**Background**

Simulator builders, antenna test houses and makers of ship equipment need to tilt, shake and heave heavy payloads as a vehicle or a sea would. They buy a six-axis Stewart motion platform, bolt it to the hall floor and put their own cabin or equipment on top. We will build about 40 a year, to order, in our own machine shop, which cuts, welds, turns and mills steel. The control cabinet is a separate project.

**Goals**

- Move a payload of 3,000 kg whose centre of gravity lies up to 0.9 m above the mounting face.
- From mid height, one axis at a time: 300 mm each way in surge and sway, and 15 degrees each way in roll, pitch and yaw. Total heave is at least 650 mm.
- Heave at 0.5 m/s through the middle of the travel.
- Run 2,000 hours a year for five years, with greasing done in place.
- On loss of power, hold the payload in any pose with a margin of 1.5.
- A runaway must end without metal striking metal.

**Constraints**

- Supply: three-phase 380 V, 45 kW for the motion.
- Floor space: 3.4 by 2.9 m when parked. The mounting face is then no higher than 1.55 m, so that people can board from a landing.
- Mass without payload: at most 1,900 kg, for the customers' cranes.
- It is held to a concrete floor by M20 anchors, no more than eight of them.
- Payloads arrive on a stiff frame of their own, with holes for M16 screws.
- Indoor halls, 5 to 40 °C, with dust and splashes: drives to at least IP54.
- Works cost: about €70,000 without the cabinet.
- Our lathe takes 750 mm between centres, and nothing over 2 m fits on the mill.

**Design reasoning**

**What one leg has to do**

Payload and moving steel come to about 3,350 kg. Parked, the legs stand 48 degrees above the floor, so each carries 3,350 × 9.81 / (6 × 0.75) = 7.3 kN. Tilt and sideways travel load the legs unevenly. With the payload's centre 1 m up, I estimate 13 kN on the worst leg inside the workspace, and 19.7 kN in the worst pose that the strokes can reach. The drive is sized for the first figure, the brake for the second.

**Stroke against boarding height**

The foot joints lie in pairs 1,317 mm from the centre, the head joints in pairs at 925 mm. A leg measures 1,466 mm between pins when parked and has 600 mm of stroke. This gives 725 mm of heave and a mounting face at 1,427 mm.

On the same joints, a 500 mm stroke in a leg 100 mm shorter gives only 633 mm of heave. An 800 mm stroke in a leg 200 mm longer lifts the parked face to about 1,680 mm. Both miss the brief.

From mid height, 350 mm sideways uses strokes between about 132 and 513 mm. Fifteen degrees of roll uses about 102 to 501 mm. Both stay out of the last 75 mm at each end, where the legs must slow down. Twenty degrees can be reached, but enters those zones.

**Screw and motor in one line**

Hydraulic cylinders would carry the load easily, but they need a power unit, hoses and oil in the customer's hall. Electric screws need only servo drives on the 380 V supply. A motor folded beside the screw would shorten the leg, but the height limit doesn't require that. It would also put a belt between the motor's brake and the load. So the motor sits in line, its hollow shaft keyed to the screw's tail, without a coupling.

The screw is 50 mm with a 20 mm lead. At 550 mm/s it turns at 1,650 rpm. A 10 mm lead would need 3,300 rpm, beyond the motor's limit of 2,000. A 40 mm lead would need 92 N m to lift 13 kN. With 20 mm and 90% efficiency that is 46 N m, and the motor is rated at 48 N m. Its peak of 100 N m gives 28 kN.

The air gap works hard: 48 N m over twice the rotor's volume of 1.27 litres is 19 kPa, which is high for a motor without a fan. Each phase therefore has a thermistor.

For life, I take a mean load of 10 kN and a mean speed of 0.2 m/s. The 80 kN screw then lasts (80/10)³ = 512 million turns, or 10,200 km. Five years ask for 7,200 km.

**Carrying force past the motor**

The motor housing is part of the leg. Four 42CrMo4 tie rods clamp it between two S355 plates, each drawn to 15 kN. Their 60 kN exceeds the 28 kN peak pull, so the joints stay closed in normal running. An extruded aluminium housing suits 240 legs a year: the hollows for the rods come with the profile, and the ends, bores, openings and shallow panels are machined.

Three angular-contact bearings, 40 × 90 × 20, take the screw's thrust at the front plate. Five years are 360 million turns at 10 kN, mostly push, and ask for 10 × ∛360 = 71 kN. One bearing of this size has about 60 kN. So two share the push, with 60 × 2^0.7 = 97 kN, and the third takes the pull. It makes the leg 20 mm longer. The rear motor bearing floats on a wave spring.

**A barrel longer than the lathe**

The barrel is 950 mm long and the lathe takes 750. Its threaded ends are turned as separate collars and welded to ready-to-hone tube. All three are then honed as one 115 mm bore, which centres the bearings, the nut and the gland.

The rod is bought as chromed hollow bar, 75 outside and 60 inside, which saves a plating and grinding job on a long part. Taken as a plain strut over the full 2,066 mm, it buckles at about 450 kN, far above 28 kN.

An acetal sleeve behind and a bronze bush in front guide the rod. Their centres are 115 mm apart at full stroke. The leg's own weight puts roughly 200 N across the head, 781 mm beyond the bush, so the sleeve sees about 200 × 781 / 115 = 1.4 kN, and the bush 1.6 kN.

**Joints that swing 55 degrees**

Ball joints are simpler, but common ones tilt far less than the 55 degrees that the head joints allow for. Each joint is instead a swivel shaft in two tapered roller bearings, with a fork pinned to its eye. Two needle bearings run on a hardened 30 mm pin. The pin's shear at peak force is 28,000 / (2 × 707) = 20 MPa. Bending governs: 28,000 × 120 / 16,300 = 206 MPa at the head swivel's 55 mm shoulder, where notch, fatigue and the higher force of a bumper stop have yet to be calculated. The head swivels point outward and 10 degrees down, straight from housings bolted under the top frame. Swivels are 42CrMo4, forks C45, pins 16MnCr5.

**A base too large for the mill**

A solid base of 30 mm plate would weigh about 1,100 kg and break the mass limit. The base is welded from 100 × 100 × 6 mm S235 tube, which also costs little in tooling at 40 a year.

At 3 m it can't be milled. After stress relief, its three joint pads are ground and drilled from one jig. Openings 8 mm larger than the housing shanks absorb weld distortion, and dowels set the position. A laser tracker then measures the joint centres for the controller.

The top frame is an open hexagon of 20 mm S355, about 134 kg against 257 kg uncut. It relies on the payload's own frame to tie its three corners together.

**Stopping a leg that won't stop**

The brake's 120 N m holds 120 × 2π / 0.02 = 37.7 kN. Two inductive switches watch the end zones, apart from the motor's encoder. Beyond them stands a TPU bumper at each end. The rear one has 35 mm before the rod fork meets the gland. I estimate that a trip in the worst pose uses 33 mm.

**Cables and grease**

Two plug-in cable loops run from each motor to the base. Fixed cables carry on through the hollow beams to twelve sockets on one plate. The loops flex and will wear, so they change without opening the base. The ball nut's nipple stands behind a plug in the barrel when parked. Swivels, pins and glands have nipples outside.

**Building and mending**

The base is wired first, then the foot swivels go on. Each leg is built on the bench: screw and rod, bearings, barrel, gland, then motor, brake, shield and tie rods. Legs are pinned in, and the top frame is lowered on and bolted from below. A faulty leg comes out whole, parked and with its corner propped; the motor can't be serviced in place.

**Check against the brief**

- Payload 3,000 kg, centre 0.9 m up: not shown yet inside the workspace, as an estimated 13 kN is only 4% under the 13.5 kN rated. Each pose's leg loads must be worked out and motor heating tested; a shortfall needs a larger motor. Poses beyond, up to 19.7 kN, may only be passed through or held on the brakes.
- Surge and sway: met, 350 mm. Roll, pitch and yaw: met, 20 degrees. Heave: met, 725 mm.
- Heave speed: met, 0.66 m/s at mid height.
- Five years' running: to be tested. Without preload, the screw lasts 10,200 km against 7,200, and its thrust bearings have 97 kN against 71 kN; the makers' preloads must be added. The lives of the guides and of the joints' bearings aren't worked out, and must be. Greasing in place: met, every 200 hours.
- Holding without power: met, 37.7 / 19.7 = 1.9.
- Runaway: not safely met, and to be tested. The margin is under 2 mm if the drive is tripped in time, and the bumper is changed after a crash. The rear bumper and the fork's distance from the gland must grow, by an amount to be worked out for a late trip and a soft bumper; the height limit leaves about 90 mm of leg length for this. The front bumper's stop needs the same sum.
- Supply: met at 380 V. Lifting at 0.66 m/s takes about 24 kW at the motor shafts, against 45 kW. Losses and acceleration come on top, so the controller must cap the power drawn.
- Floor space: met, 3.02 by 2.62 m. Height: met, 1,427 mm; the room for a longer bumper will raise this, and must keep it within 1,550 mm.
- Mass: estimated at 1,660 kg, to be weighed.
- Anchors: met in number, six M20. A hard stop may pull an estimated 75 kN on each, so every floor must be checked. One that fails needs a foundation block before the platform runs. That pull would also bend the anchor angle's 10 mm foot at 75,000 × 40 / 4,280 = 700 MPa, above S355's 355, so the foot must be thicker.
- Payload fixing: met, twelve M16 threads.
- IP54: the motors are sealed for IP65, to be tested together with the barrel, which breathes through a mesh filter. 5 to 40 °C: not shown; motor heating and bumper stiffness must be measured at both ends.
- Works cost: not costed; parts and hours must be priced against €70,000 before release. The tube base, the bought rod and one leg design used six times serve it.

The model that follows doesn't have the longer rear bumper, the wider gap at the gland and the thicker anchor feet yet, and can't be released without them.

design.py (build123d, millimetres) builds the pieces and their assembly, and ends with product, the parts list, where each made piece names the folder of its shop programs. Its other words: bodies: what moves as one, the first standing still; joins: how the copies of a body hold; joints: a tree, each at 0 in the pose drawn; loops: pins that close a linkage; couples: gears, screws, belts and cables; cables: drawn only; order: each copy with the way it comes from, and how far; show: about six seconds of the product at work; stands: false if it is held, hung or bolted down; mounted: what a wall, door or bench holds; carries: the load of its use; yearly: how many are made in a year; spec: the ratings, loads, sizes and flows of such a product; drives: what moves each axis; tools: tool points with their payload. Part 1 of 4:

FILE: design.py
"""Six-axis electric motion platform for 3,000 kg: six in-line ball-screw legs between a welded base and an open top frame."""

from math import copysign, cos, radians, sin, sqrt, tan

from build123d import *


# ---------------------------------------------------------------- threads and fits
PITCH = {3: 0.5, 4: 0.7, 5: 0.8, 6: 1, 8: 1.25, 10: 1.5, 12: 1.75, 16: 2, 20: 2.5}
TAP_DRILL = {3: 2.5, 4: 3.3, 5: 4.2, 6: 5, 8: 6.8, 10: 8.5, 12: 10.2, 16: 14, 20: 17.5}
CLEAR = {3: 3.4, 4: 4.5, 5: 5.5, 6: 6.6, 8: 9, 10: 11, 12: 13.5}
COUNTERBORE = {5: (9.5, 5.3), 8: (14, 8.5), 10: (18, 10.5), 12: (20, 12.5)}
CAP_HEAD = {3: (5.5, 2.5), 4: (7, 3), 5: (8.5, 4), 6: (10, 5), 8: (13, 6), 10: (16, 8), 12: (18, 10)}  # ISO 4762: head, key
SUNK_HEAD = 2.24  # ISO 10642: head over thread
SLIP, LOOSE, RAW = 0.1, 0.2, 0.6  # clearance of a small pilot, of a large one, and against raw tube
TIGHT, SNUG, K5 = 0.06, 0.03, 0.01  # interference of a press fit, of a roller bearing's or hub's seat, and of a ball bearing's
NIP = 0.4  # gap that makes screws clamp the ring between two faces, not the faces
EDGE, LEAD = 0.5, 1  # broken edge, lead-in chamfer
CORD, CORD_GROOVE, SQUEEZED, STRETCH = 2, 3, 1.6, 0.2  # thin O-rings and the flat gasket: thickness, groove, fitted thickness; a seat over its ring's bore
DOWEL, SMALL_DOWEL, DOWEL_DEPTH, DOWEL_HOLE = 10, 6, 10, 11  # ISO 2338
DOWEL_SEAT, SMALL_SEAT, DOWEL_SLIP, SMALL_SLIP = DOWEL - 0.02, SMALL_DOWEL - 0.02, DOWEL + LOOSE, SMALL_DOWEL + LOOSE  # reamed to press, drilled to slip

# ---------------------------------------------------------------- base: distances from the centre to each beam's outer face
BEAM, BEAM_WALL, BEAM_R, MITRE = 100, 6, 8, 30
SIDE, INNER = 995, 750
CORNER, CROSS, BRACE = 1510, 1205, 595
VENT = 6  # in the underside of each closed tube
PAD_STOCK, PAD_SIDE, PAD_IN, PAD_OUT, PAD_R = 25, 945, 1170, 1460, 15
PAD_FACING, WELD_PULL = 0.5, 4  # comes off each pad after welding; how far a pad may lie off its place
PAD_T = PAD_STOCK - PAD_FACING
PAD_TOP = BEAM + PAD_T
ANCHOR_T, ANCHOR_TOE = 10, 110
ANCHOR_BEND = 25  # wide enough for S355 plate
ANCHOR_HOLE, ANCHOR_PITCH, ANCHOR_GAUGE = 22, 310, 75  # for M20 floor anchors
EYE_OUT, EYE_THREAD = 1395, 20  # DIN 580
ENTRY_X, HAND_HOLE, CORNER_HOLE_AT = 665, 50, 240  # cable entries in the long beams' inner walls; hand holes under the corner beams
ENTRY_L, ENTRY_W, ENTRY_T, ENTRY_R, ENTRY_SCREW, ENTRY_PITCH = 150, 70, 6, 8, 6, 130
SOCKET_THREAD, FINE_PITCH, SOCKET_FLAT, SOCKET_NUT, SOCKET_NUT_H = 20, 1.5, 9, 24, 5  # M23 circular sockets: M20 x 1.5 with a flat, held by a nut from behind
SOCKET_PITCH, SOCKET_PLAY, PANEL_NOSE = 60, 0.3, 20  # twelve sockets at the back, and two at each entry
SOCKET_X = [SOCKET_PITCH * (k - 5.5) for k in range(12)]
ENTRY_SOCKETS = {"power": -SOCKET_PITCH / 2, "signal": SOCKET_PITCH / 2}
CONNECTOR_L, CONNECTOR_W, CONNECTOR_GAUGE = 760, 76, 28

# ---------------------------------------------------------------- joint centres
FOOT_OUT, FOOT_APART, FOOT_RISE = 1317, 310, 80
HEAD_OUT, HEAD_APART, HEAD_DROP, HEAD_TILT = 925, 200, 105, 10
LEG = 1466  # pin to pin, parked
STROKE, END_ZONE = 600, 75  # from parked; a switch watches the zone at each end
SCREW_LEAD = 20
FOOT_SWING, FOOT_LIFT, ROD_SPIN, HEAD_NOD, HEAD_SWING = 60, [-15, 30], 70, 40, 55  # degrees from the parked pose

# ---------------------------------------------------------------- top frame
TOP_T, TOP_SIDE, TOP_CORNER, TOP_BAND, TOP_R = 20, 600, 835, 200, 30
LOAD_THREAD, LOAD_OUT = 16, (700, 790)  # the payload's frame is bolted down over the head housings, and ties the three corners
BAND_THREAD, BAND_PITCH, BAND_HOLES = 12, 240, 5  # for decking and cable clamps; the bands aren't meant to carry the payload

# ---------------------------------------------------------------- swivels; z runs from the joint's centre into the housing
FOOT_FACE, FOOT_LENGTH = 55, 98
HEAD_FACE, HEAD_LENGTH = 110, 165
TAPER_D, TAPER_OD, TAPER_W, TAPER_CUP = 55, 90, 23, 17.5  # 32011 X
TAPER_IN, TAPER_BACK, TAPER_SHOULDER = 10, 2, 80  # from the housing's front and rear faces; bore between the cups
SWIVEL_NUT_D, SWIVEL_NUT_H, SWIVEL_PITCH, SWIVEL_TAIL = 75, 12.5, 2, 15  # KMK 11
SHOULDER_R = 1.5  # at the front cone, where the shaft bends most; all that the cone's corner allows
NECK, EYE_BAR, EYE_R, EYE_W, EYE_CONE, EYE_FLAT = 65, 80, 35, 58, (27, 35), 45
HOUSING = 125
FOOT_SHANK = 118  # of the foot housing, in the pad
COVER_D, COVER_T, COVER_SPIGOT, COVER_SCREW, COVER_PCD = 124, 5, 8, 5, 108
LIP_OD, LIP_W = 80, 8  # shaft seal 65 x 80 x 8
CAP_D, CAP_H, CAP_SPIGOT, CAP_BORE, CAP_WALL = 90, 22, 4, 82, 4
CAP_FLANGE, CAP_SCREW, CAP_PCD, CAP_SCREW_DEPTH = 112, 4, 101, 9
CAGE_ROOM, CAGE_RELIEF = 86, 2  # in the cap's mouth: the cage of a 32011 X wants that diameter free for 5.5 from its cup
SPILL_HOLE, SPILL_AT = 4, 12  # lets spent grease out beyond each bearing: in the cap's middle, and under the head housing behind the cover
FLANGE_D, FLANGE_T, FLANGE_PCD, HOUSING_BOLT = 180, 25, 152, 12
NIPPLE, NIPPLE_AT, GREASE_SLOT, GREASE_DEPTH = 6, 53, 8, 12
NIPPLE_TURN, NIPPLE_DEPTH, GREASE_WAY = 120, 8, 3  # each foot housing is turned so that its nipple stands free behind the leg
FUNNEL_SEAT, PIN_WELL, WELL_R = (11, 4), (18, 13), 1.2  # sink a funnel nipple, and a pin's nipple, below the face
BLOCK_W, BLOCK_T, BLOCK_CHAMFER = 190, 18, 28
BLOCK_BOLT_X, BLOCK_BOLT_FROM, BLOCK_BOLT_PITCH = 81, 118, 40  # first bolt from the joint's centre, level
PIN, PIN_FIT, PIN_PROUD, PIN_SLOT = 30, 0.02, 4, 5
NEEDLE_OD, NEEDLE_W, NEEDLE_GAP = 37, 26, 1  # two HK 3026 across each eye take the screw's torque; grease enters between them
THRUST_D, THRUST_T, THRUST_SPIGOT, THRUST_BORE = 52, 3.85, 2.3, 30.4
EYE_RING, EYE_REBATE = 46, 1.5  # an O-ring on each thrust collar seals against the fork
FORK_W, FORK_GAP, FORK_BASE, FORK_FILLET, EAR_CHAMFER = 116, 66, 20, 10, 2
FOOT_BEVELS, ROD_BEVELS = (LEAD, LEAD), (20, 8)  # of a fork's base: on the keeper's side, and on the other
FOOT_FORK, ROD_FORK = 60, 105  # pin to base face
FORK_SCREW, FORK_SCREW_AT = 10, 13
KEEPER_L, KEEPER_W, KEEPER_T, KEEPER_R, KEEPER_SCREW, KEEPER_PITCH = 62, 24, 6, 5, 8, 42
KEEPER_AT = PIN / 2 - PIN_SLOT + KEEPER_W / 2

# ---------------------------------------------------------------- drive block; stations run along the leg from the foot pin
REAR_W, REAR_T, FRONT_W, FRONT_T, PLATE_R = 190, 20, 200, 40, 12
MOTOR_W, MOTOR_L = 176, 250
MOTOR_AT = FOOT_FORK + REAR_T
FRONT_AT = MOTOR_AT + MOTOR_L
BARREL_AT = FRONT_AT + FRONT_T
TIE_D, TIE_AT, TIE_THREAD, TIE_IN, TIE_OUT, TIE_PILOT, TIE_RUNOUT = 16, 80, 12, 20, 18, 3, 4
TIE_FLATS, TIE_FLAT_AT, TIE_FLAT_L = 14, 33, 28
HOIST_THREAD, HOIST_PCD, HOIST_DEPTH = 10, 195, 18
MOTOR_RIB = [(88, 55), (82, 55), (82, 61), (85, 61), (85, 66), (72, 66)]  # from a face into the corner's hollow
MOTOR_SEAM, MOTOR_SWING = 3, 216  # the gap at the rear plate; the circle round the ribs
PANEL_W, PANEL_DEPTH, PANEL_SHORT, PANEL_R = 58, 1.5, 10, 8
MOTOR_BORE, STATOR_OD, STATOR_ID, STACK_AT, STACK, WINDING = 154, 160, 105.5, 179, 150, 14
SHRINK, STATOR_PIN_L, STATOR_PIN_DEPTH, STATOR_PIN_ANGLES = 0.2, 22, 5, (45, 225)  # the housing is shrunk onto the stator, and two pins under the tie rods lock it
PTC_D, PTC_L, PTC_R, PTC_PITCH = 5, 6, 70, 20  # one on each phase's rear end winding
WINDING_OD, WINDING_ID, WINDING_ROOM = 150, 110, (156, 16)  # the front end winding lies in a pocket of the front plate
ROTOR_OD, ROTOR_SEAT, ROTOR_COLLAR, ROTOR_COLLAR_T, DRUM_BORE = 104, 70, 78, 6, 56
HUB_BORE, HUB_L, HUB_NUT_D, HUB_NUT_H = 30, 75, 45, 9  # the hollow motor shaft sits on the screw's tail, clamped by a KMK 6
SHIELD_PIN_R, SHIELD_PIN_ANGLE, MOTOR_DOWEL = 85.5, 45, (78, 48)
SHIELD_D, REAR_PILOT, FRONT_PILOT = 170, 3, 5
SHIELD_RING, FRONT_RING, SHIELD_RING_AT, SHIELD_GROOVE = 157, 163, 90, 2.65  # O-rings that close both ends of the motor
DISH_D, DISH_AT, DISH_T, DISH_HOLE, REAR_HUB = 148, 101, 8, 34, 64
BALL_D, BALL_OD, BALL_W, REAR_BALL_AT = 25, 52, 15, 107  # 6205
WAVE_ID, WAVE_OD, WAVE_FITTED = 42, 51.6, 2.4  # lets that bearing float
BOND_AT, BOND_THREAD, BOND_WASHER, BOND_LUG = (-62, 16), 4, 0.5, 16  # the motor's earth screw, on the shield's open side
BRAKE_D, BRAKE_L, BRAKE_SEAT, BRAKE_SCREW, BRAKE_PCD = 130, 52, 28, 6, 104
RELEASE_PLAY, ARMATURE_AT, RELEASE_PLUG, RELEASE_PLUG_L = 1, 20, 8, 8  # two screws, each behind a plug in the rear plate, draw a dead brake's armature open
ENCODER_D, ENCODER_L, ENCODER_SEAT, ENCODER_PCD, ENCODER_EAR = 58, 22, 10, 72, 3
ENCODER_FLOOR, ENCODER_HUB, HUB_SCREW, HUB_SCREW_DEPTH = 11, 14, 4, 9  # a central screw clamps the disc's blind hub on the screw's end
BOARD_L, BOARD_W, BOARD_T, BOARD_Y, BOARD_HOLES, SPACER = 60, 28, 1.6, -47, [(-14, 9), (14, 9)], 6
LEAD_HOLE, LEAD_HOLE_R = 15, 66  # through the shield; a plug passes each
LEAD_ANGLES = {"power": -128, "brake": -148, "signal": -52, "thermistor": -32, "switches": 74}
ROTOR_KEY, BRAKE_KEY = (8, 7, 50, 4), (8, 7, 36, 4)  # DIN 6885: width, height, length, depth in the shaft
OUTLET_AT, OUTLET_L, OUTLET_W, OUTLET_T, OUTLET_R, OUTLET_APART = 132, 80, 50, 6, 4, 36
OUTLET_WINDOW, WINDOW_DEPTH = (66, 30, 14), 20  # the leads come out through it to be crimped
OUTLET_SCREWS = [(x, y) for x in (-34, 34) for y in (-19, 19)]
SOCKET_W, SOCKET_AXIS, SOCKET_NOSE, PLUG_D, PLUG_GRIP, PLUG_L = 26, 16, 35, 27, 12, 46
SMALL_SOCKET, SMALL_PITCH, SMALL_STUB, SMALL_NOSE, SMALL_GRIP, SMALL_PLUG = 8, 1, 8, 16, 7, (9, 30)  # M8 plug of the limit switches, on the motor's inner face
SWITCH_WAY, SWITCH_WAY_AT = 10, (20, 93)  # lets that plug through the front plate

# ---------------------------------------------------------------- cylinder
BARREL_D, BARREL_WALL, BARREL_BORE, BARREL_END = 130, 8, 115, 1326  # wall and honed bore
BARREL_STOCK = "cold-drawn ready-to-hone cylinder tube EN 10305-1, E355 +SR, ordered by its bore: 114 within 0.25, straight within 0.5 a metre"  # leaves 0.37 a side at least to hone
COLLAR_D, COLLAR_TIP, COLLAR_SOCKET = 140, 133, 22
REAR_COLLAR, FRONT_COLLAR = (123, 30), (114, 27)  # length, and length of the cone
COLLAR_THREAD, COLLAR_PITCH, COLLAR_THREAD_L, COLLAR_RELIEF = 120, 2, 20, 5
BARREL_PIN, BARREL_PIN_AT = 4, (0, 65)  # in the front plate; it sets the barrel's angle
BARREL_PIN_SEAT, BARREL_PIN_SLIP = BARREL_PIN - PIN_FIT, BARREL_PIN + LOOSE
MALE_THREAD_L, RING_AT, RING_GROOVE, RING_BORE, RING_CORD = 18, 32, 4, 110, 3  # from the collar's mouth
PORT, PORT_KEY, PORT_L, BREATHER_AT = 16, 10, 6, 442  # flush M16 x 1.5 plug on the barrel's inner side
GREASE_PLUG_L, GREASE_PLUG_GAP = 8, 1  # DIN 906 M16 x 1.5; its port is tapped to a gauge, so that the taper tightens this far off the honed bore
CARTRIDGE_L, CARTRIDGE_NOSE, CARTRIDGE_BORE, CARTRIDGE_PILOT, CARTRIDGE_PCD, CARTRIDGE_SCREW = 69, 112, 74, 82, 104, 8
THRUST_ID, THRUST_OD, THRUST_W, THRUST_AT, THRUST_COUNT = 40, 90, 20, 377, 3  # 40TAC90; two take the push in tandem, and the third the pull
SCREW_SEAL, SEAL_SLEEVE_L = (45, 65, 8), 17  # keeps the screw's grease out of the motor; it runs on an inner ring IR 40 x 45 x 17
SCREW_NUT_D, SCREW_NUT_H = 62, 18  # M40 x 1.5; it stands clear of the bearing housing, for a hook spanner
JOURNAL_D, JOURNAL_FLATS, JOURNAL_FLAT_AT, JOURNAL_FLAT_L = 38, 32, 305, 20  # a spanner holds the screw there
RETAINER_T, RETAINER_BORE, RETAINER_SCREW, RETAINER_PCD = 10, 56, 5, 100
SWITCH_THREAD, SWITCH_L, SWITCH_HEAD, PARK_ANGLE, LIMIT_ANGLE = 12, 7, (14, 6), 74, 62  # on the barrel's inner side
CLIP_W, CLIP_H, CLIP_L, CLIPS_AT, LEAD_LANE = 10, 5, 12, (700, 910), 67.5
# The rear bumper gives 2.95 kN/mm. The fork would reach the gland after 35 mm, and the bumper is solid at 38. It is changed after a crash.
# Unbraked at 550 mm/s (410 J), a leg stops in 25 mm with 73 kN under the worst load of 19.7 kN, and in 31 mm with 91 kN if its motor drives on under the level load.
# Tripped in the end zone, with the motor driving for 20 ms more and the brake on at 70 ms, it stops in 33 mm in the worst pose.
REAR_BUMPER, FRONT_BUMPER, BUMPER_LIP = (80, 102, 80), (80, 102, 50), 2  # bore, outside, height; 60 Shore D
SCREW_D, SCREW_END = 50, 1240
TIP_D, TIP_OD, TIP_W, TIP_SHOULDER, TIP_STEP, TIP_SCREW, TIP_WASHER = 20, 42, 12, 25, 5, 12, (13, 24, 2.5)  # a 6004 on the screw's tip carries the tip guide
TIP_PLAY, TIP_RIM, TIP_LIP, TIP_VENT, TIP_VENT_DEPTH = 0.3, 3, 36, 8, 3  # the guide slides in the rod without turning; six flutes let the air past
CIRCLIP_GROOVE, CIRCLIP_GROOVE_W, CIRCLIP_T, CIRCLIP_ID, CIRCLIP_GAP = 44.5, 1.85, 1.75, 37, 12  # DIN 472 for a bore of 42
NUT_AT, NUT_D, NUT_TAIL, NUT_NOSE = 530, 75, 42, 52  # the rear face of its flange; the body behind and ahead of the flange
NUT_FLANGE, NUT_FLANGE_T, NUT_PCD, NUT_SCREW = 110, 16, 93, 8
PISTON_D, PISTON_L, PISTON_RIB, PISTON_SOCKET, PISTON_WELD = 113, 69, 61, 10, 5
SLEEVE_ID, SLEEVE_L, SLEEVE_PLAY, SLEEVE_GAP, SLEEVE_GROWTH = 108, 48, 0.2, 20, 0.4
ROD_D, ROD_BORE = 75, 60  # a cut length of chromed hollow piston rod, f7 outside and honed H9 inside
PLUG_RIM, PLUG_DEEP, WELD_ROOT = 12, 32, 1
GLAND_L, GLAND_RIM, GLAND_PEG, GLAND_PEG_PCD = 60, 6, 8, 110
GLAND_NIPPLE, GLAND_GROOVE, GLAND_GROOVE_W = (0, -51), 104, 4  # feeds the bush from behind the rod seal
BUSH_OD, BUSH_L, BUSH_FLANGE, BUSH_FLANGE_T, SEAL_W, WIPER_W = 85, 38, 92, 3, 7, 7
BUSH_TIGHT, BUSH_BORE = 0.09, ROD_D + 0.12  # the press fit takes 0.07, and the rod lies 0.03 to 0.06 under its size
BUSH_GROOVE_W, BUSH_GROOVE_TOP = 4, BUSH_BORE / 2 + 1  # leads the gland's grease along the bush and into the barrel; it stands opposite the nipple

ROOT3 = sqrt(3)
RETAINER_AT = BARREL_AT + CARTRIDGE_L + NIP
PISTON_AT = NUT_AT + NUT_FLANGE_T
ROD_AT, ROD_END = PISTON_AT + PISTON_L - PISTON_SOCKET, LEG - ROD_FORK
ROD_L, TIP_AT = ROD_END - PLUG_RIM - ROD_AT, SCREW_END + TIP_STEP
TUBE_AT = BARREL_AT + REAR_COLLAR[0] - COLLAR_SOCKET
TUBE_L = BARREL_END - GLAND_RIM - FRONT_COLLAR[0] + COLLAR_SOCKET - TUBE_AT
UP, DOWN = (Align.CENTER, Align.CENTER, Align.MIN), (Align.CENTER, Align.CENTER, Align.MAX)


# ================================================================ patterns and features
def polar(radius, angle):
    return radius * cos(radians(angle)), radius * sin(radians(angle))


def ring(pcd, count, start=0):
    return [polar(pcd / 2, start + 360 * k / count) for k in range(count)]


def square(half):
    return [(half, half), (-half, half), (-half, -half), (half, -half)]


def turn(points, angle):
    c, s = polar(1, angle)
    return [(x * c - y * s, x * s + y * c) for x, y in points]


def reach(here, there):
    """Half the length of a line, `here` from the centre, between its two neighbours at 60 degrees, `there` from the centre."""
    return (2 * there - here) / ROOT3


def hexagon(front, others):
    return [p for k in range(3) for p in turn([(-reach(front, others), -front), (reach(front, others), -front)], 120 * k)]


def contour(*corners):
    """A turned outline as (radius, z), from corners (diameter, z) or (diameter, z, chamfer) in order round the section."""
    points, out = [Vector(c[0] / 2, c[1]) for c in corners], []
    for k, (corner, p) in enumerate(zip(corners, points)):
        neighbours = (points[k - 1], points[(k + 1) % len(points)])
        out += [p + (q - p).normalized() * corner[2] for q in neighbours] if len(corner) > 2 else [p]
    return [(round(p.X, 4), round(p.Y, 4)) for p in out]


def tube(bore, outside, length, edge=EDGE):
    return contour((bore, 0, edge), (outside, 0, edge), (outside, length, edge), (bore, length, edge))


def sketch(points, plane=Plane.XY, radius=0):
    with BuildSketch(plane) as outline:
        Polygon(*points, align=None)
        if radius:
            fillet(outline.vertices(), radius)
    return outline.sketch


def spin(profile):
    revolve(sketch(profile, Plane.XZ), Axis.Z)


def above(points, z):
    """Places on a face that looks up; features go down from it."""
    return Locations(*[(x, y, z) for x, y in points])


def below(points, z):
    """Places on a face that looks down; features go up from it."""
    return Locations(*[Location((x, y, z), (180, 0, 0)) for x, y in points])


def facing(points, normal):
    return Locations(*[Plane(p, z_dir=normal).location for p in points])


def drilled(d, depth):
    Cylinder(d / 2, depth, align=DOWN, mode=Mode.SUBTRACT)


def tapped(d, depth):
    """A blind thread, with three pitches of tap drill under it."""
    drilled(d, depth)
    drilled(TAP_DRILL[d], depth + 3 * PITCH[d])


def counterbored(d, depth):
    drilled(CLEAR[d], depth)
    drilled(*COUNTERBORE[d])


def funnel_seat(depth):
    """A sunk seat for a funnel nipple, and the grease way under it."""
    drilled(*FUNNEL_SEAT)
    drilled(NIPPLE, FUNNEL_SEAT[1] + NIPPLE_DEPTH)
    drilled(TAP_DRILL[NIPPLE], depth)


def ring_groove(bore, z, depth):
    """For a face O-ring, from z upward."""
    with BuildSketch(Plane.XY.offset(z)) as groove:
        Circle((bore + CORD + CORD_GROOVE) / 2)
        Circle((bore + CORD - CORD_GROOVE) / 2, mode=Mode.SUBTRACT)
    extrude(groove.sketch, amount=depth, mode=Mode.SUBTRACT)


def keyseat(key, shaft, middle):
    width, _, length, depth = key
    with BuildSketch(Plane.YZ.offset(shaft / 2 - depth)) as seat:
        with Locations((0, middle)):
            SlotOverall(length, width, rotation=90)
    extrude(seat.sketch, amount=depth + 1, mode=Mode.SUBTRACT)


def keyway_top(key, bore):
    _, height, _, depth = key
    return bore / 2 + height - depth + 0.3


def keyway(key, bore, start, length):
    with Locations((0, 0, start)):
        Box(keyway_top(key, bore), key[0], length, align=(Align.MIN, Align.CENTER, Align.MIN), mode=Mode.SUBTRACT)


def flatted(play=0):
    """The section of a socket's thread; its flat keeps the socket from turning."""
    with BuildSketch() as section:
        Circle((SOCKET_THREAD + play) / 2)
        with Locations((0, -SOCKET_FLAT - play / 2)):
            Rectangle(SOCKET_THREAD, SOCKET_THREAD, align=(Align.CENTER, Align.MAX), mode=Mode.SUBTRACT)
    return section.sketch


def socket_panel(size, thickness, sockets, screws=()):
    hole = flatted(SOCKET_PLAY)
    with BuildSketch() as outline:
        RectangleRounded(*size)
        with Locations(*sockets):
            add(hole, mode=Mode.SUBTRACT)
        for place in screws:
            with Locations(place):
                Circle(CLEAR[ENTRY_SCREW] / 2, mode=Mode.SUBTRACT)
    extrude(outline.sketch, amount=thickness)


def turned(profile):
    with BuildPart() as piece:
        spin(profile)
    return piece.part


# ================================================================ base
# Each beam: length on its centre line, and the mitre of its ends (positive where the outer face is the longer).
LONG_BEAM = (2 * reach(SIDE - BEAM / 2, CORNER - BEAM / 2), MITRE)
CORNER_BEAM = (2 * reach(CORNER - BEAM / 2, SIDE - BEAM / 2), MITRE)
CROSS_BEAM = (2 * reach(CROSS - BEAM / 2, SIDE - BEAM), -MITRE)
INNER_BEAM = (2 * reach(INNER - BEAM / 2, CROSS - BEAM), -MITRE)
BRACE_BEAM = (2 * reach(BRACE - BEAM / 2, INNER - BEAM), -MITRE)
TIE_BEAM = (SIDE - BEAM - INNER, 0)
ENTRY_HOLES = [(-ENTRY_PITCH / 2, 0), (ENTRY_PITCH / 2, 0)]
ENTRY_OUTLETS, CONNECTOR_OUTLETS = ([(x, 0) for x in row] for row in (ENTRY_SOCKETS.values(), SOCKET_X))
CONNECTOR_HOLES = [(n * SOCKET_PITCH, side * CONNECTOR_GAUGE) for n in (-6, -2, 2, 6) for side in (-1, 1)]
HAND_HOLES, ENTRY_SCREWS = ([(side * ENTRY_X + x, BEAM / 2, 0) for side in (-1, 1) for x, _ in holes] for holes in (ENTRY_OUTLETS, ENTRY_HOLES))
SOCKET_HOLES, CONNECTOR_SCREWS = ([(x, -BEAM / 2, z) for x, z in holes] for holes in (CONNECTOR_OUTLETS, CONNECTOR_HOLES))
CORNER_HOLES = [(-CORNER_HOLE_AT, 0), (CORNER_HOLE_AT, 0)]
EARTH_THREAD, EARTH_X, EARTH_WASHER, LUG_T, LUG_L, EARTH_WIRE = 8, -450, 0.8, 1, 24, 4


def mitred_tube(length, mitre):
    with BuildSketch(Plane.YZ) as section:
        RectangleRounded(BEAM, BEAM, BEAM_R)
        RectangleRounded(BEAM - 2 * BEAM_WALL, BEAM - 2 * BEAM_WALL, BEAM_R - BEAM_WALL, mode=Mode.SUBTRACT)
    extrude(section.sketch, amount=length / 2 + BEAM, both=True)
    for end in (1, -1):
        split(bisect_by=Plane((end * length / 2, 0, 0), z_dir=(end, tan(radians(mitre)), 0)), keep=Keep.BOTTOM)


def closed_beam(size, hole=VENT, places=((0, 0),)):
    with BuildPart() as beam:
        mitred_tube(*size)
        with below(places, -BEAM / 2):
            drilled(hole, 2 * BEAM_WALL)
    return beam.part


def long_beam(sockets):
    with BuildPart() as beam:
        mitred_tube(*LONG_BEAM)
        for d, places in ((HAND_HOLE, HAND_HOLES), (ENTRY_SCREW, ENTRY_SCREWS)):
            with facing(places, (0, 1, 0)):
                drilled(d, 2 * BEAM_WALL)
        if sockets:
            for d, places in ((HAND_HOLE, SOCKET_HOLES), (ENTRY_SCREW, CONNECTOR_SCREWS), (EARTH_THREAD, [(EARTH_X, -BEAM / 2, 0)])):
                with facing(places, (0, -1, 0)):
                    drilled(d, 2 * BEAM_WALL)
    return beam.part


def make_long_beam():
    return long_beam(sockets=False)


def make_socket_beam():
    return long_beam(sockets=True)


def make_corner_beam():
    return closed_beam(CORNER_BEAM, HAND_HOLE, CORNER_HOLES)


def make_cross_beam():
    return closed_beam(CROSS_BEAM)


def make_inner_beam():
    return closed_beam(INNER_BEAM)


def make_brace():
    return closed_beam(BRACE_BEAM)


def make_beam_tie():
    return closed_beam(TIE_BEAM)


def make_gland_plate():
    with BuildPart() as plate:
        socket_panel((ENTRY_L, ENTRY_W, ENTRY_R), ENTRY_T, ENTRY_OUTLETS, ENTRY_HOLES)
    return plate.part


def make_connector_plate():
    with BuildPart() as plate:
        socket_panel((CONNECTOR_L, CONNECTOR_W, ENTRY_R), ENTRY_T, CONNECTOR_OUTLETS, CONNECTOR_HOLES)
    return plate.part


# The pad's origin lies midway between its two foot joints; -y points outward.
PAD_OUTLINE = [(side * reach(out, PAD_SIDE), FOOT_OUT - out) for side, out in ((-1, PAD_OUT), (1, PAD_OUT), (1, PAD_IN), (-1, PAD_IN))]
PAD_SEATS = [(-FOOT_APART / 2, 0), (FOOT_APART / 2, 0)]
# The welded base is stress relieved and levelled. Then the pads are faced, and all six seats are drilled, tapped and reamed from one jig that spans the frame.
# The frame is too large for the mill, so the facing is ground, the openings stay as cut, and two dowels locate each housing
# Each finished machine's twelve joint centres and six leg zeros are measured with a laser tracker and loaded into its controller.
PAD_BORE = FOOT_SHANK + 2 * WELD_PULL
FLANGE_BOLTS, FLANGE_DOWELS = ring(FLANGE_PCD, 6), ring(FLANGE_PCD, 2, 90)
PAD_BOLTS, PAD_DOWELS = ([(cx + x, y) for cx, _ in PAD_SEATS for x, y in turn(holes, copysign(NIPPLE_TURN, cx))] for holes in (FLANGE_BOLTS, FLANGE_DOWELS))
PAD_EYE = (0, FOOT_OUT - EYE_OUT)


def make_joint_pad():
    with BuildPart() as pad:
        extrude(sketch(PAD_OUTLINE, radius=PAD_R), amount=PAD_T)
        for d, places in ((PAD_BORE, PAD_SEATS), (HOUSING_BOLT, PAD_BOLTS), (EYE_THREAD, [PAD_EYE])):
            with above(places, PAD_T):
                drilled(d, PAD_T)
        with above(PAD_DOWELS, PAD_T):
            drilled(DOWEL_SEAT, DOWEL_HOLE)
    return pad.part


# The anchor angle's origin is on the floor at the corner beam's face; the foot points to -y.
ANCHOR_ROOT = ANCHOR_T + ANCHOR_BEND
ANCHOR_HALF, ANCHOR_TOE_HALF = reach(CORNER + ANCHOR_ROOT, SIDE), reach(CORNER + ANCHOR_TOE, SIDE)
ANCHOR_HOLES = [(-ANCHOR_PITCH / 2, -ANCHOR_GAUGE), (ANCHOR_PITCH / 2, -ANCHOR_GAUGE)]


def make_anchor_angle():
    with BuildPart() as angle:
        with BuildSketch(Plane.YZ) as section:
            Polygon((0, 0), (0, BEAM), (-ANCHOR_T, BEAM), (-ANCHOR_T, ANCHOR_T), (-ANCHOR_TOE, ANCHOR_T), (-ANCHOR_TOE, 0), align=None)
            fillet(section.vertices().sort_by_distance((-ANCHOR_T, ANCHOR_T))[0], ANCHOR_BEND)
            fillet(section.vertices().sort_by_distance((0, 0))[0], ANCHOR_ROOT)
        extrude(amount=ANCHOR_HALF, both=True)
        for end in (1, -1):
            split(bisect_by=Plane((end * ANCHOR_HALF, -ANCHOR_ROOT, 0), z_dir=(end, -tan(radians(MITRE)), 0)), keep=Keep.BOTTOM)
        with above(ANCHOR_HOLES, ANCHOR_T):
            drilled(ANCHOR_HOLE, ANCHOR_T)
    return angle.part


# ================================================================ top frame
TOP_OUTLINE, TOP_WINDOW = hexagon(TOP_CORNER, TOP_SIDE), hexagon(TOP_CORNER - TOP_BAND, TOP_SIDE - TOP_BAND)
# On a head housing's flange: across, and level inward from the joint's centre.
BLOCK_BOLTS = [(x, BLOCK_BOLT_FROM + k * BLOCK_BOLT_PITCH) for x in (-BLOCK_BOLT_X, BLOCK_BOLT_X) for k in range(4)]
BLOCK_DOWELS = [(x, BLOCK_BOLT_FROM + 1.5 * BLOCK_BOLT_PITCH) for x in (-BLOCK_BOLT_X, BLOCK_BOLT_X)]
TOP_BOLTS, TOP_DOWELS = ([p for k in range(3) for side in (-1, 1) for p in turn([(side * HEAD_APART / 2 + x, y - HEAD_OUT) for x, y in holes], 120 * k)] for holes in (BLOCK_BOLTS, BLOCK_DOWELS))
TOP_LOAD_HOLES = [p for k in range(3) for p in turn([(side * HEAD_APART / 2, -out) for side in (-1, 1) for out in LOAD_OUT], 120 * k)]
TOP_BAND_HOLES = [p for k in range(3) for p in turn([(BAND_PITCH * (n - (BAND_HOLES - 1) / 2), TOP_SIDE - TOP_BAND / 2) for n in range(BAND_HOLES)], 120 * k)]


def make_top_frame():
    with BuildPart() as frame:
        extrude(sketch(TOP_OUTLINE, radius=TOP_R), amount=TOP_T)
        extrude(sketch(TOP_WINDOW, radius=TOP_R), amount=TOP_T, mode=Mode.SUBTRACT)
        for d, places in ((HOUSING_BOLT, TOP_BOLTS), (LOAD_THREAD, TOP_LOAD_HOLES), (BAND_THREAD, TOP_BAND_HOLES)):
            with above(places, TOP_T):
                drilled(d, TOP_T)
        with below(TOP_DOWELS, 0):
            drilled(DOWEL_SLIP, DOWEL_HOLE)
    return frame.part


# ================================================================ swivel joints
CUP_SEAT, REAR_CUP_SEAT = TAPER_IN + TAPER_W, TAPER_BACK + TAPER_W
CUP_BORE, CONE_SEAT, EYE_BORE = TAPER_OD - SNUG, TAPER_D + SNUG, NEEDLE_OD - SNUG
COVER_SCREWS, COVER_SCREW_DEPTH, CAP_SCREWS = ring(COVER_PCD, 4, 45), 10, ring(CAP_PCD, 3, 30)


def housing_bore(length):
    """Two cup seats back to back, listed from the rear face to the front."""
    rear = length - REAR_CUP_SEAT
    return (CUP_BORE, length, LEAD), (CUP_BORE, rear), (TAPER_SHOULDER, rear), (TAPER_SHOULDER, CUP_SEAT), (CUP_BORE, CUP_SEAT), (CUP_BORE, 0, LEAD)


FOOT_HOUSING = contour((FLANGE_D, 0, LEAD), (FLANGE_D, FLANGE_T, LEAD), (FOOT_SHANK, FLANGE_T), (FOOT_SHANK, FOOT_LENGTH, LEAD), *housing_bore(FOOT_LENGTH))


def make_foot_housing():
    with BuildPart() as housing:
        spin(FOOT_HOUSING)
        with below(FLANGE_BOLTS, 0):
            counterbored(HOUSING_BOLT, FLANGE_T)
        with below(COVER_SCREWS, 0):
            tapped(COVER_SCREW, COVER_SCREW_DEPTH)
        with above(CAP_SCREWS, FOOT_LENGTH):
            tapped(CAP_SCREW, CAP_SCREW_DEPTH)
        with above(FLANGE_DOWELS, FLANGE_T):
            drilled(DOWEL_SLIP, DOWEL_HOLE)
        with BuildSketch():  # leads grease from the nipple past the cover's spigot
            SlotCenterPoint((0, TAPER_OD / 2), (0, NIPPLE_AT), GREASE_SLOT)
        extrude(amount=GREASE_DEPTH, mode=Mode.SUBTRACT)
    return housing.part


# The head housing's bore is its z axis; MOUNT is its sloping top face, with y level and inward from the joint's centre.
MOUNT = Plane((0, HEAD_DROP * cos(radians(HEAD_TILT)), HEAD_DROP * sin(radians(HEAD_TILT)) - HEAD_FACE), x_dir=(-1, 0, 0), z_dir=(0, *polar(1, HEAD_TILT)))
BLOCK_H = (HEAD_DROP - HEAD_FACE * sin(radians(HEAD_TILT))) / cos(radians(HEAD_TILT))
BLOCK_SECTION = [(-HOUSING / 2, BLOCK_H), (-HOUSING / 2, BLOCK_CHAMFER - HOUSING / 2), (BLOCK_CHAMFER - HOUSING / 2, -HOUSING / 2),
                 (HOUSING / 2 - BLOCK_CHAMFER, -HOUSING / 2), (HOUSING / 2, BLOCK_CHAMFER - HOUSING / 2), (HOUSING / 2, BLOCK_H)]
BLOCK_NIPPLE, BLOCK_SPILL = (0, -HOUSING / 2, HEAD_LENGTH / 2), (0, -HOUSING / 2, SPILL_AT)


def make_head_housing():
    with BuildPart() as housing:
        with Locations(MOUNT.location):
            Box(BLOCK_W, 4 * HEAD_LENGTH, BLOCK_T, align=DOWN)
        split(bisect_by=Plane.XY, keep=Keep.TOP)
        split(bisect_by=Plane.XY.offset(HEAD_LENGTH), keep=Keep.BOTTOM)
        extrude(sketch(BLOCK_SECTION), amount=HEAD_LENGTH)
        split(bisect_by=MOUNT, keep=Keep.BOTTOM)
        bore = contour((0, HEAD_LENGTH), (CUP_BORE + 2 * LEAD, HEAD_LENGTH), (CUP_BORE, HEAD_LENGTH - LEAD), *housing_bore(HEAD_LENGTH)[1:-1], (CUP_BORE, LEAD), (CUP_BORE + 2 * LEAD, 0), (0, 0))
        revolve(sketch(bore, Plane.XZ), Axis.Z, mode=Mode.SUBTRACT)
        with Locations(MOUNT.location):
            with above(BLOCK_BOLTS, 0):
                drilled(CLEAR[HOUSING_BOLT], BLOCK_T)
            with above(BLOCK_DOWELS, 0):
                drilled(DOWEL_SEAT, DOWEL_HOLE)
        with below(COVER_SCREWS, 0):
            tapped(COVER_SCREW, COVER_SCREW_DEPTH)
        with above(CAP_SCREWS, HEAD_LENGTH):
            tapped(CAP_SCREW, CAP_SCREW_DEPTH)
        with facing([BLOCK_NIPPLE], (0, -1, 0)):
            tapped(NIPPLE, NIPPLE_DEPTH)
            drilled(TAP_DRILL[NIPPLE], HOUSING / 2)
        with facing([BLOCK_SPILL], (0, -1, 0)):
            drilled(SPILL_HOLE, HOUSING / 2)
    return housing.part


def swivel_profile(face, length):
    nut = face + length - TAPER_BACK
    relief = TAPER_D - 3
    return contour((0, -EYE_R), (EYE_BAR, -EYE_R), (EYE_BAR, EYE_CONE[0]), (NECK, EYE_CONE[1]), (NECK, face + TAPER_IN, LEAD), (CONE_SEAT, face + TAPER_IN),
                   (CONE_SEAT, nut - 6), (relief, nut - 6), (relief, nut - 2), (TAPER_D, nut - 2), (TAPER_D, nut + SWIVEL_TAIL, 1.5), (0, nut + SWIVEL_TAIL))


FOOT_SWIVEL, HEAD_SWIVEL = swivel_profile(FOOT_FACE, FOOT_LENGTH), swivel_profile(HEAD_FACE, HEAD_LENGTH)


def swivel(profile, face):
    with BuildPart() as shaft:
        spin(profile)
        seat = shaft.edges().filter_by(GeomType.CIRCLE).filter_by(lambda e: abs(e.radius - CONE_SEAT / 2) < K5)
        fillet(seat.sort_by_distance((0, 0, face))[0], SHOULDER_R)
        with BuildSketch(Plane.XZ):  # what is milled away round the eye
            with Locations((0, EYE_FLAT)):
                Rectangle(2 * EYE_BAR, 2 * EYE_BAR, align=(Align.CENTER, Align.MAX))
            Circle(EYE_R, mode=Mode.SUBTRACT)
            Rectangle(2 * EYE_R, EYE_BAR, align=(Align.CENTER, Align.MIN), mode=Mode.SUBTRACT)
        extrude(amount=EYE_BAR, both=True, mode=Mode.SUBTRACT)
        with Locations(*[(0, side * (EYE_W + EYE_BAR) / 2, EYE_FLAT) for side in (1, -1)]):
            Box(2 * EYE_BAR, EYE_BAR, 2 * EYE_BAR, align=DOWN, mode=Mode.SUBTRACT)
        with facing([(0, EYE_W / 2, 0)], (0, 1, 0)):
            drilled(EYE_BORE, EYE_W)
        chamfer(shaft.edges().filter_by(GeomType.CIRCLE).filter_by(lambda e: abs(e.radius - EYE_BORE / 2) < 0.01), EDGE)
    return shaft.part


def make_foot_swivel():
    return swivel(FOOT_SWIVEL, FOOT_FACE)


def make_head_swivel():
    return swivel(HEAD_SWIVEL, HEAD_FACE)


COVER_LIP = COVER_SPIGOT - LIP_W
COVER = contour((NECK + 1, -COVER_T, EDGE), (COVER_D, -COVER_T, EDGE), (COVER_D, 0), (TAPER_OD - LOOSE, 0), (TAPER_OD - LOOSE, COVER_SPIGOT, EDGE),
                (LIP_OD, COVER_SPIGOT, EDGE), (LIP_OD, COVER_LIP), (NECK + 1, COVER_LIP))


def cover(nipple):
    with BuildPart() as lid:
        spin(COVER)
        with below(COVER_SCREWS, -COVER_T):
            CounterSinkHole(CLEAR[COVER_SCREW] / 2, SUNK_HEAD * COVER_SCREW / 2, COVER_T, 90)
        if nipple:
            with below([(0, NIPPLE_AT)], -COVER_T):
                drilled(NIPPLE, COVER_T)
    return lid.part


def make_foot_cover():
    return cover(nipple=True)


def make_head_cover():
    return cover(nipple=False)


SWIVEL_CAP = contour((CAGE_ROOM, -CAP_SPIGOT, EDGE), (TAPER_OD - LOOSE, -CAP_SPIGOT, EDGE), (TAPER_OD - LOOSE, 0), (CAP_FLANGE, 0), (CAP_FLANGE, CAP_WALL, EDGE), (CAP_D, CAP_WALL),
                     (CAP_D, CAP_H, 2), (0, CAP_H), (0, CAP_H - CAP_WALL), (CAP_BORE, CAP_H - CAP_WALL), (CAP_BORE, CAGE_RELIEF - CAP_SPIGOT), (CAGE_ROOM, CAGE_RELIEF - CAP_SPIGOT))
THRUST_COLLAR = contour((THRUST_BORE, -THRUST_SPIGOT, EDGE), (EYE_BORE + TIGHT, -THRUST_SPIGOT, EDGE), (EYE_BORE + TIGHT, 0), (THRUST_D, 0), (THRUST_D, THRUST_T - EYE_REBATE),
                        (EYE_RING + STRETCH, THRUST_T - EYE_REBATE), (EYE_RING + STRETCH, THRUST_T), (THRUST_BORE, THRUST_T, EDGE))
PIN_END = FORK_W / 2 + KEEPER_T + PIN_PROUD
JOINT_PIN = contour((0, -FORK_W / 2), (PIN - PIN_FIT, -FORK_W / 2, 1.5), (PIN - PIN_FIT, PIN_END, LEAD), (0, PIN_END))
PIN_SLOT_W, PIN_SLOT_FLOOR = KEEPER_T + 0.3, PIN / 2 - PIN_SLOT - 0.3
PIN_NIPPLE_AT = PIN_WELL[1] - FORK_W / 2
PIN_WAY = GREASE_WAY - PIN_NIPPLE_AT  # from the nipple at the inner end to the cross hole, which lies where the pin isn't loaded


def make_swivel_cap():
    with BuildPart() as cap:
        spin(SWIVEL_CAP)
        with above(CAP_SCREWS, CAP_WALL):
            drilled(CLEAR[CAP_SCREW], CAP_WALL)
        with above([(0, 0)], CAP_H):
            drilled(SPILL_HOLE, CAP_WALL)
    return cap.part


def make_thrust_collar():
    return turned(THRUST_COLLAR)


def make_joint_pin():
    with BuildPart() as pin:
        spin(JOINT_PIN)
        with BuildSketch(Plane.YZ):
            with Locations((PIN_SLOT_FLOOR + PIN / 2, (FORK_W + KEEPER_T) / 2)):
                RectangleRounded(PIN, PIN_SLOT_W, EDGE)
        extrude(amount=PIN, both=True, mode=Mode.SUBTRACT)
        with below([(0, 0)], -FORK_W / 2):
            drilled(*PIN_WELL)
        fillet(pin.edges().filter_by(GeomType.CIRCLE).sort_by_distance((0, 0, PIN_NIPPLE_AT))[0], WELL_R)
        with below([(0, 0)], PIN_NIPPLE_AT):
            tapped(NIPPLE, NIPPLE_DEPTH)
            drilled(TAP_DRILL[NIPPLE], PIN_WAY)
        with facing([(PIN / 2, 0, 0)], (1, 0, 0)):
            drilled(GREASE_WAY, PIN / 2)
    return pin.part


KEEPER_HOLES = [(-KEEPER_PITCH / 2, 0), (KEEPER_PITCH / 2, 0)]


def make_keeper_plate():
    with BuildPart() as keeper:
        with BuildSketch():
            RectangleRounded(KEEPER_L, KEEPER_W, KEEPER_R)
            with Locations(*KEEPER_HOLES):
                Circle(CLEAR[KEEPER_SCREW] / 2, mode=Mode.SUBTRACT)
        extrude(amount=KEEPER_T)
    return keeper.part


# A fork's origin is the middle of its pin, which lies along y; its base is toward +z, and the keeper on -y.
FORK_SCREWS = square(FORK_SCREW_AT)


def fork_outline(height, bevels):
    """The U across the pin, as (y, z, corner radius)."""
    keeper_side, other = ([(FORK_GAP / 2, height - FORK_BASE, FORK_FILLET), (FORK_GAP / 2, -EYE_R, 0), (FORK_W / 2, -EYE_R, 0), (FORK_W / 2, height - b, 0), (FORK_W / 2 - b, height, 0)] for b in bevels)
    return other + [(-y, z, r) for y, z, r in reversed(keeper_side)]

def fork(height, bevels):
    with BuildPart() as clevis:
        with BuildSketch(Plane.YZ) as outline:
            Polygon(*[(y, z) for y, z, _ in fork_outline(height, bevels)], align=None)
            fillet(outline.vertices().filter_by_position(Axis.X, -FORK_GAP / 2, FORK_GAP / 2).group_by(Axis.Y)[1], FORK_FILLET)
        extrude(amount=EYE_R, both=True)
        with BuildSketch(Plane.XZ):
            Circle(EYE_R)
            Rectangle(2 * EYE_R, height, align=(Align.CENTER, Align.MIN))
        extrude(amount=FORK_W, both=True, mode=Mode.INTERSECT)
        cheeks = clevis.faces().filter_by(Axis.Y).sort_by(Axis.Y)
        chamfer([edge for cheek in (cheeks[0], cheeks[-1]) for edge in cheek.edges().sort_by(Axis.Z)[:-1]], EAR_CHAMFER)
        with facing([(0, FORK_W / 2, 0)], (0, 1, 0)):
            drilled(PIN, FORK_W)
        chamfer(clevis.edges().filter_by(GeomType.CIRCLE).filter_by(lambda e: abs(e.radius - PIN / 2) < 0.01 and abs(e.center().Y) > FORK_W / 2 - 1), LEAD)
        with facing([(x, -FORK_W / 2, KEEPER_AT) for x, _ in KEEPER_HOLES], (0, -1, 0)):
            drilled(KEEPER_SCREW, FORK_W / 2)
        with below(FORK_SCREWS, height - FORK_BASE):
            counterbored(FORK_SCREW, FORK_BASE)
        with above([(0, 0)], height):
            drilled(DOWEL_SLIP, DOWEL_HOLE)
    return clevis.part


def make_foot_fork():
    return fork(FOOT_FORK, FOOT_BEVELS)


def make_rod_fork():
    return fork(ROD_FORK, ROD_BEVELS)


# ================================================================ drive block
TIES = square(TIE_AT)
CARTRIDGE_SCREWS, HOIST_HOLES = ring(CARTRIDGE_PCD, 8, 22.5), ring(HOIST_PCD, 8, 22.5)
SHIELD_PIN, RELEASE_SCREWS = polar(SHIELD_PIN_R, SHIELD_PIN_ANGLE), ring(BRAKE_PCD, 2)
TIE_SOCKET, TIE_MOUTH = (TIE_D + 0.5, 2 * TIE_PILOT), (TIE_THREAD + 0.5, TIE_RUNOUT + 1)
FRONT_GROOVE = SQUEEZED - SLIP  # the housing's spigot ends that slip short of the floor


def make_rear_plate():
    with BuildPart() as plate:
        extrude(sketch(square(REAR_W / 2), radius=PLATE_R), amount=REAR_T)
        with above([(0, 0)], REAR_T):
            drilled(SHIELD_D, REAR_PILOT)
        ring_groove(SHIELD_RING, REAR_T - REAR_PILOT, -SQUEEZED)
        with above(TIES, REAR_T):
            drilled(CLEAR[TIE_THREAD], REAR_T)
            drilled(*TIE_SOCKET)
        with above([SHIELD_PIN], REAR_T):
            drilled(SMALL_SLIP, DOWEL_HOLE)
        for d, places in ((FORK_SCREW, FORK_SCREWS), (RELEASE_PLUG, RELEASE_SCREWS)):
            with below(places, 0):
                drilled(d, REAR_T)
        with below([(0, 0)], 0):
            drilled(DOWEL_SEAT, DOWEL_HOLE)
    return plate.part


def make_front_plate():
    with BuildPart() as plate:
        extrude(sketch(square(FRONT_W / 2), radius=PLATE_R), amount=FRONT_T)
        with below([(0, 0)], 0):
            drilled(SHIELD_D, FRONT_PILOT)
            drilled(*WINDING_ROOM)
            drilled(CARTRIDGE_BORE, FRONT_T)
        ring_groove(FRONT_RING, FRONT_PILOT, FRONT_GROOVE)
        with below(CARTRIDGE_SCREWS, WINDING_ROOM[1]):
            counterbored(CARTRIDGE_SCREW, FRONT_T)
        with below(TIES, 0):
            tapped(TIE_THREAD, TIE_IN + 3)
            drilled(*TIE_MOUTH)
        with below([MOTOR_DOWEL], 0):
            drilled(SMALL_SLIP, DOWEL_HOLE)
        with below([SWITCH_WAY_AT], 0):
            drilled(SWITCH_WAY, FRONT_T)
        with above([(0, 0)], FRONT_T):
            drilled(CARTRIDGE_PILOT, FRONT_PILOT + EDGE)
        with above([BARREL_PIN_AT], FRONT_T):
            drilled(BARREL_PIN_SEAT, DOWEL_HOLE)
        with above(HOIST_HOLES, FRONT_T):
            tapped(HOIST_THREAD, HOIST_DEPTH)
    return plate.part


# Each tie rod is drawn to 15 kN (35 N m). The hot housing adds 20 kN: 415 MPa in the thread, under half of what the steel bears.
TIE_L = MOTOR_L + REAR_T + TIE_OUT
TIE_ROD = contour((0, -TIE_L), (TIE_THREAD, -TIE_L, LEAD), (TIE_THREAD, -MOTOR_L - TIE_PILOT), (TIE_D, -MOTOR_L - TIE_PILOT), (TIE_D, 0), (TIE_THREAD, 0), (TIE_THREAD, TIE_IN, LEAD), (0, TIE_IN))


def make_tie_rod():
    with BuildPart() as rod:
        spin(TIE_ROD)
        with Locations(*[(0, side * (TIE_FLATS + TIE_D) / 2, TIE_FLAT_AT - MOTOR_L) for side in (1, -1)]):
            Box(TIE_D, TIE_D, TIE_FLAT_L, align=UP, mode=Mode.SUBTRACT)
    return rod.part


def motor_outline():
    """The extrusion: four flat faces, and a hollow for each tie rod."""
    corner = MOTOR_RIB + [(y, x) for x, y in reversed(MOTOR_RIB)]
    return [p for k in range(4) for p in turn(corner, 90 * k)]


BRAKE_AT = DISH_AT + DISH_T
REAR_SEAT, STATOR_SEAT, MOTOR_END = BRAKE_AT + 1 - MOTOR_AT, STACK_AT - MOTOR_AT, MOTOR_L + FRONT_PILOT - SLIP
# The housing goes on at 150 C, and its spigot stays 0.16 larger than it was turned. Cold it bears 105 MPa; hot, 0.07 of the fit is left, which holds 2,700 N m.
STATOR_FIT, MOTOR_SPIGOT = STATOR_OD - SHRINK, SHIELD_D - SHRINK
HOLLOW_R, STATOR_PIN_AT = sum(MOTOR_RIB[-1]) / sqrt(2), STATOR_SEAT + STACK / 2
MOTOR_SEATS = contour((MOTOR_SWING, MOTOR_SEAM), (MOTOR_SWING, MOTOR_L), (MOTOR_SPIGOT, MOTOR_L), (MOTOR_SPIGOT, MOTOR_END, EDGE), (STATOR_FIT, MOTOR_END, EDGE), (STATOR_FIT, STATOR_SEAT),
                      (MOTOR_BORE, STATOR_SEAT), (MOTOR_BORE, REAR_SEAT), (STATOR_OD, REAR_SEAT), (STATOR_OD, MOTOR_SEAM, LEAD))
PANEL_FLOOR, PANEL_END = MOTOR_W / 2 - PANEL_DEPTH, MOTOR_L - PANEL_SHORT
OUTLETS = [(-OUTLET_APART / 2, 0), (OUTLET_APART / 2, 0)]
OUTLET_SCREW, OUTLET_SCREW_DEPTH = 4, 10
SWITCH_OUTLET = (SWITCH_WAY_AT[0], PANEL_FLOOR, OUTLET_AT - MOTOR_AT)


def make_motor_housing():
    with BuildPart() as housing:
        extrude(sketch(motor_outline()), amount=MOTOR_END)
        revolve(sketch(MOTOR_SEATS, Plane.XZ), Axis.Z, mode=Mode.INTERSECT)
        with BuildSketch(*[Plane.YZ.rotated((0, 0, 90 * k)).offset(PANEL_FLOOR) for k in range(3)]):  # a sunk panel on each face but the sockets'
            with Locations((0, PANEL_END)):
                RectangleRounded(PANEL_W, MOTOR_L, PANEL_R, align=(Align.CENTER, Align.MAX))
        extrude(amount=PANEL_DEPTH, mode=Mode.SUBTRACT)
        with BuildSketch(Plane.XZ.offset(MOTOR_W / 2)):
            with Locations((0, OUTLET_AT - MOTOR_AT)):
                RectangleRounded(*OUTLET_WINDOW)
        extrude(amount=-WINDOW_DEPTH, mode=Mode.SUBTRACT)
        with facing([(x, -MOTOR_W / 2, OUTLET_AT - MOTOR_AT + y) for x, y in OUTLET_SCREWS], (0, -1, 0)):
            tapped(OUTLET_SCREW, OUTLET_SCREW_DEPTH)
        with facing([SWITCH_OUTLET], (0, 1, 0)):
            drilled(SMALL_SOCKET, WINDOW_DEPTH)
        with above([MOTOR_DOWEL], MOTOR_L):
            drilled(SMALL_SEAT, DOWEL_HOLE)
        with below([SHIELD_PIN], MOTOR_SEAM):
            drilled(SMALL_SEAT, DOWEL_HOLE)
        for angle in STATOR_PIN_ANGLES:
            with facing([(*polar(HOLLOW_R, angle), STATOR_PIN_AT)], (*polar(1, angle), 0)):
                drilled(SMALL_SEAT, STATOR_PIN_L)
    return housing.part


def make_socket_plate():
    with BuildPart() as plate:
        socket_panel((OUTLET_L, OUTLET_W, OUTLET_R), OUTLET_T, OUTLETS)
        with above(OUTLET_SCREWS, OUTLET_T):
            CounterSinkHole(CLEAR[OUTLET_SCREW] / 2, SUNK_HEAD * OUTLET_SCREW / 2, OUTLET_T, 90)
    return plate.part


def make_socket_gasket():
    with BuildPart() as gasket:
        with BuildSketch():
            RectangleRounded(OUTLET_L, OUTLET_W, OUTLET_R)
            RectangleRounded(*OUTLET_WINDOW, mode=Mode.SUBTRACT)
            with Locations(*OUTLET_SCREWS):
                Circle(CLEAR[OUTLET_SCREW] / 2, mode=Mode.SUBTRACT)
        extrude(amount=CORD)
    return gasket.part


# Shield and shaft are drawn at their stations along the leg. The tie rods clamp the shield's flange between rear plate and housing.
BRAKE_SCREWS, ENCODER_SCREWS = ring(BRAKE_PCD, 4, 45), ring(ENCODER_PCD, 2)
BOARD_SCREWS, SMALL_SCREW = [(x, BOARD_Y + y) for x, y in BOARD_HOLES], 3
LEAD_HOLES = [polar(LEAD_HOLE_R, angle) for angle in LEAD_ANGLES.values()]
SHIELD_AT, HOUSING_AT, REAR_BALL_END = MOTOR_AT - REAR_PILOT, MOTOR_AT + MOTOR_SEAM, REAR_BALL_AT + BALL_W
SHIELD_SPIGOT = STATOR_OD - SLIP
REAR_SHIELD = contour((DISH_D, SHIELD_AT, EDGE), (SHIELD_D - LOOSE, SHIELD_AT, EDGE), (SHIELD_D - LOOSE, HOUSING_AT), (SHIELD_SPIGOT, HOUSING_AT), (SHIELD_SPIGOT, SHIELD_RING_AT), (SHIELD_RING, SHIELD_RING_AT),
                      (SHIELD_RING, SHIELD_RING_AT + SHIELD_GROOVE), (SHIELD_SPIGOT, SHIELD_RING_AT + SHIELD_GROOVE), (SHIELD_SPIGOT, BRAKE_AT, LEAD), (REAR_HUB - SLIP, BRAKE_AT),
                      (REAR_HUB - SLIP, REAR_BALL_END, EDGE), (BALL_OD, REAR_BALL_END, LEAD), (BALL_OD, REAR_BALL_AT - WAVE_FITTED), (DISH_HOLE, REAR_BALL_AT - WAVE_FITTED), (DISH_HOLE, DISH_AT), (DISH_D, DISH_AT))
ROTOR_FIT, HUB_AT, STACK_END = ROTOR_SEAT + TIGHT, STACK_AT - ROTOR_COLLAR_T, STACK_AT + STACK
HUB_END, BRAKE_END = HUB_AT + HUB_L, BRAKE_AT + BRAKE_L
ROTOR_KEY_AT, BRAKE_KEY_AT = (HUB_AT + HUB_END) / 2, (REAR_BALL_END + BRAKE_END) / 2
MOTOR_SHAFT = contour((HUB_BORE, HUB_AT, EDGE), (ROTOR_COLLAR, HUB_AT, EDGE), (ROTOR_COLLAR, STACK_AT, EDGE), (ROTOR_FIT, STACK_AT), (ROTOR_FIT, STACK_END, LEAD),
                      (DRUM_BORE, STACK_END, EDGE), (DRUM_BORE, HUB_END), (HUB_BORE, HUB_END, LEAD))


def make_rear_shield():
    with BuildPart() as shield:
        spin(REAR_SHIELD)
        for d, places in ((CLEAR[BRAKE_SCREW], BRAKE_SCREWS + RELEASE_SCREWS), (SMALL_SCREW, ENCODER_SCREWS + BOARD_SCREWS), (LEAD_HOLE, LEAD_HOLES), (BOND_THREAD, [BOND_AT])):
            with below(places, DISH_AT):
                drilled(d, DISH_T)
        with below([SHIELD_PIN], SHIELD_AT):
            drilled(SMALL_SLIP, HOUSING_AT - SHIELD_AT)
    return shield.part


def make_motor_shaft():
    with BuildPart() as shaft:
        spin(MOTOR_SHAFT)
        keyway(ROTOR_KEY, HUB_BORE, HUB_AT, HUB_L)
    return shaft.part


BOARD_R, BOARD_HOLE = 2, 3.2
BOARD_PLUGS = {"J1": (1, -6), "J2": (1, 6), "J3": (-1, 7.5), "J5": (-1, -5)}  # which short edge, and where along it
UPRIGHT_AT, UPRIGHT_PITCH, UPRIGHT_H = (-1, 7), 2, 8  # J4, the switches' plug, stands upright between the screws


def make_terminal_board():
    with BuildPart() as board:
        with BuildSketch():
            RectangleRounded(BOARD_L, BOARD_W, BOARD_R)
            with Locations(*BOARD_HOLES):
                Circle(BOARD_HOLE / 2, mode=Mode.SUBTRACT)
        extrude(amount=BOARD_T)
    return board.part


# ================================================================ cylinder
RETAINER_SCREWS, GLAND_PEGS = ring(RETAINER_PCD, 8), ring(GLAND_PEG_PCD, 4, 45)
NUT_SCREWS = [polar(NUT_PCD / 2, side - 45 + 30 * k) for side in (0, 180) for k in range(4)]
THRUST_SEAT, SEAL_SEAT = THRUST_AT - BARREL_AT, SCREW_SEAL[2] - FRONT_PILOT
RETAINER_SPIGOT = RETAINER_AT - THRUST_AT - THRUST_COUNT * THRUST_W
SPIGOT, RING_ROOT = BARREL_BORE - SLIP, RING_BORE + STRETCH
RING_SEAT = ((SPIGOT, RING_AT), (RING_ROOT, RING_AT), (RING_ROOT, RING_AT + RING_GROOVE), (SPIGOT, RING_AT + RING_GROOVE))
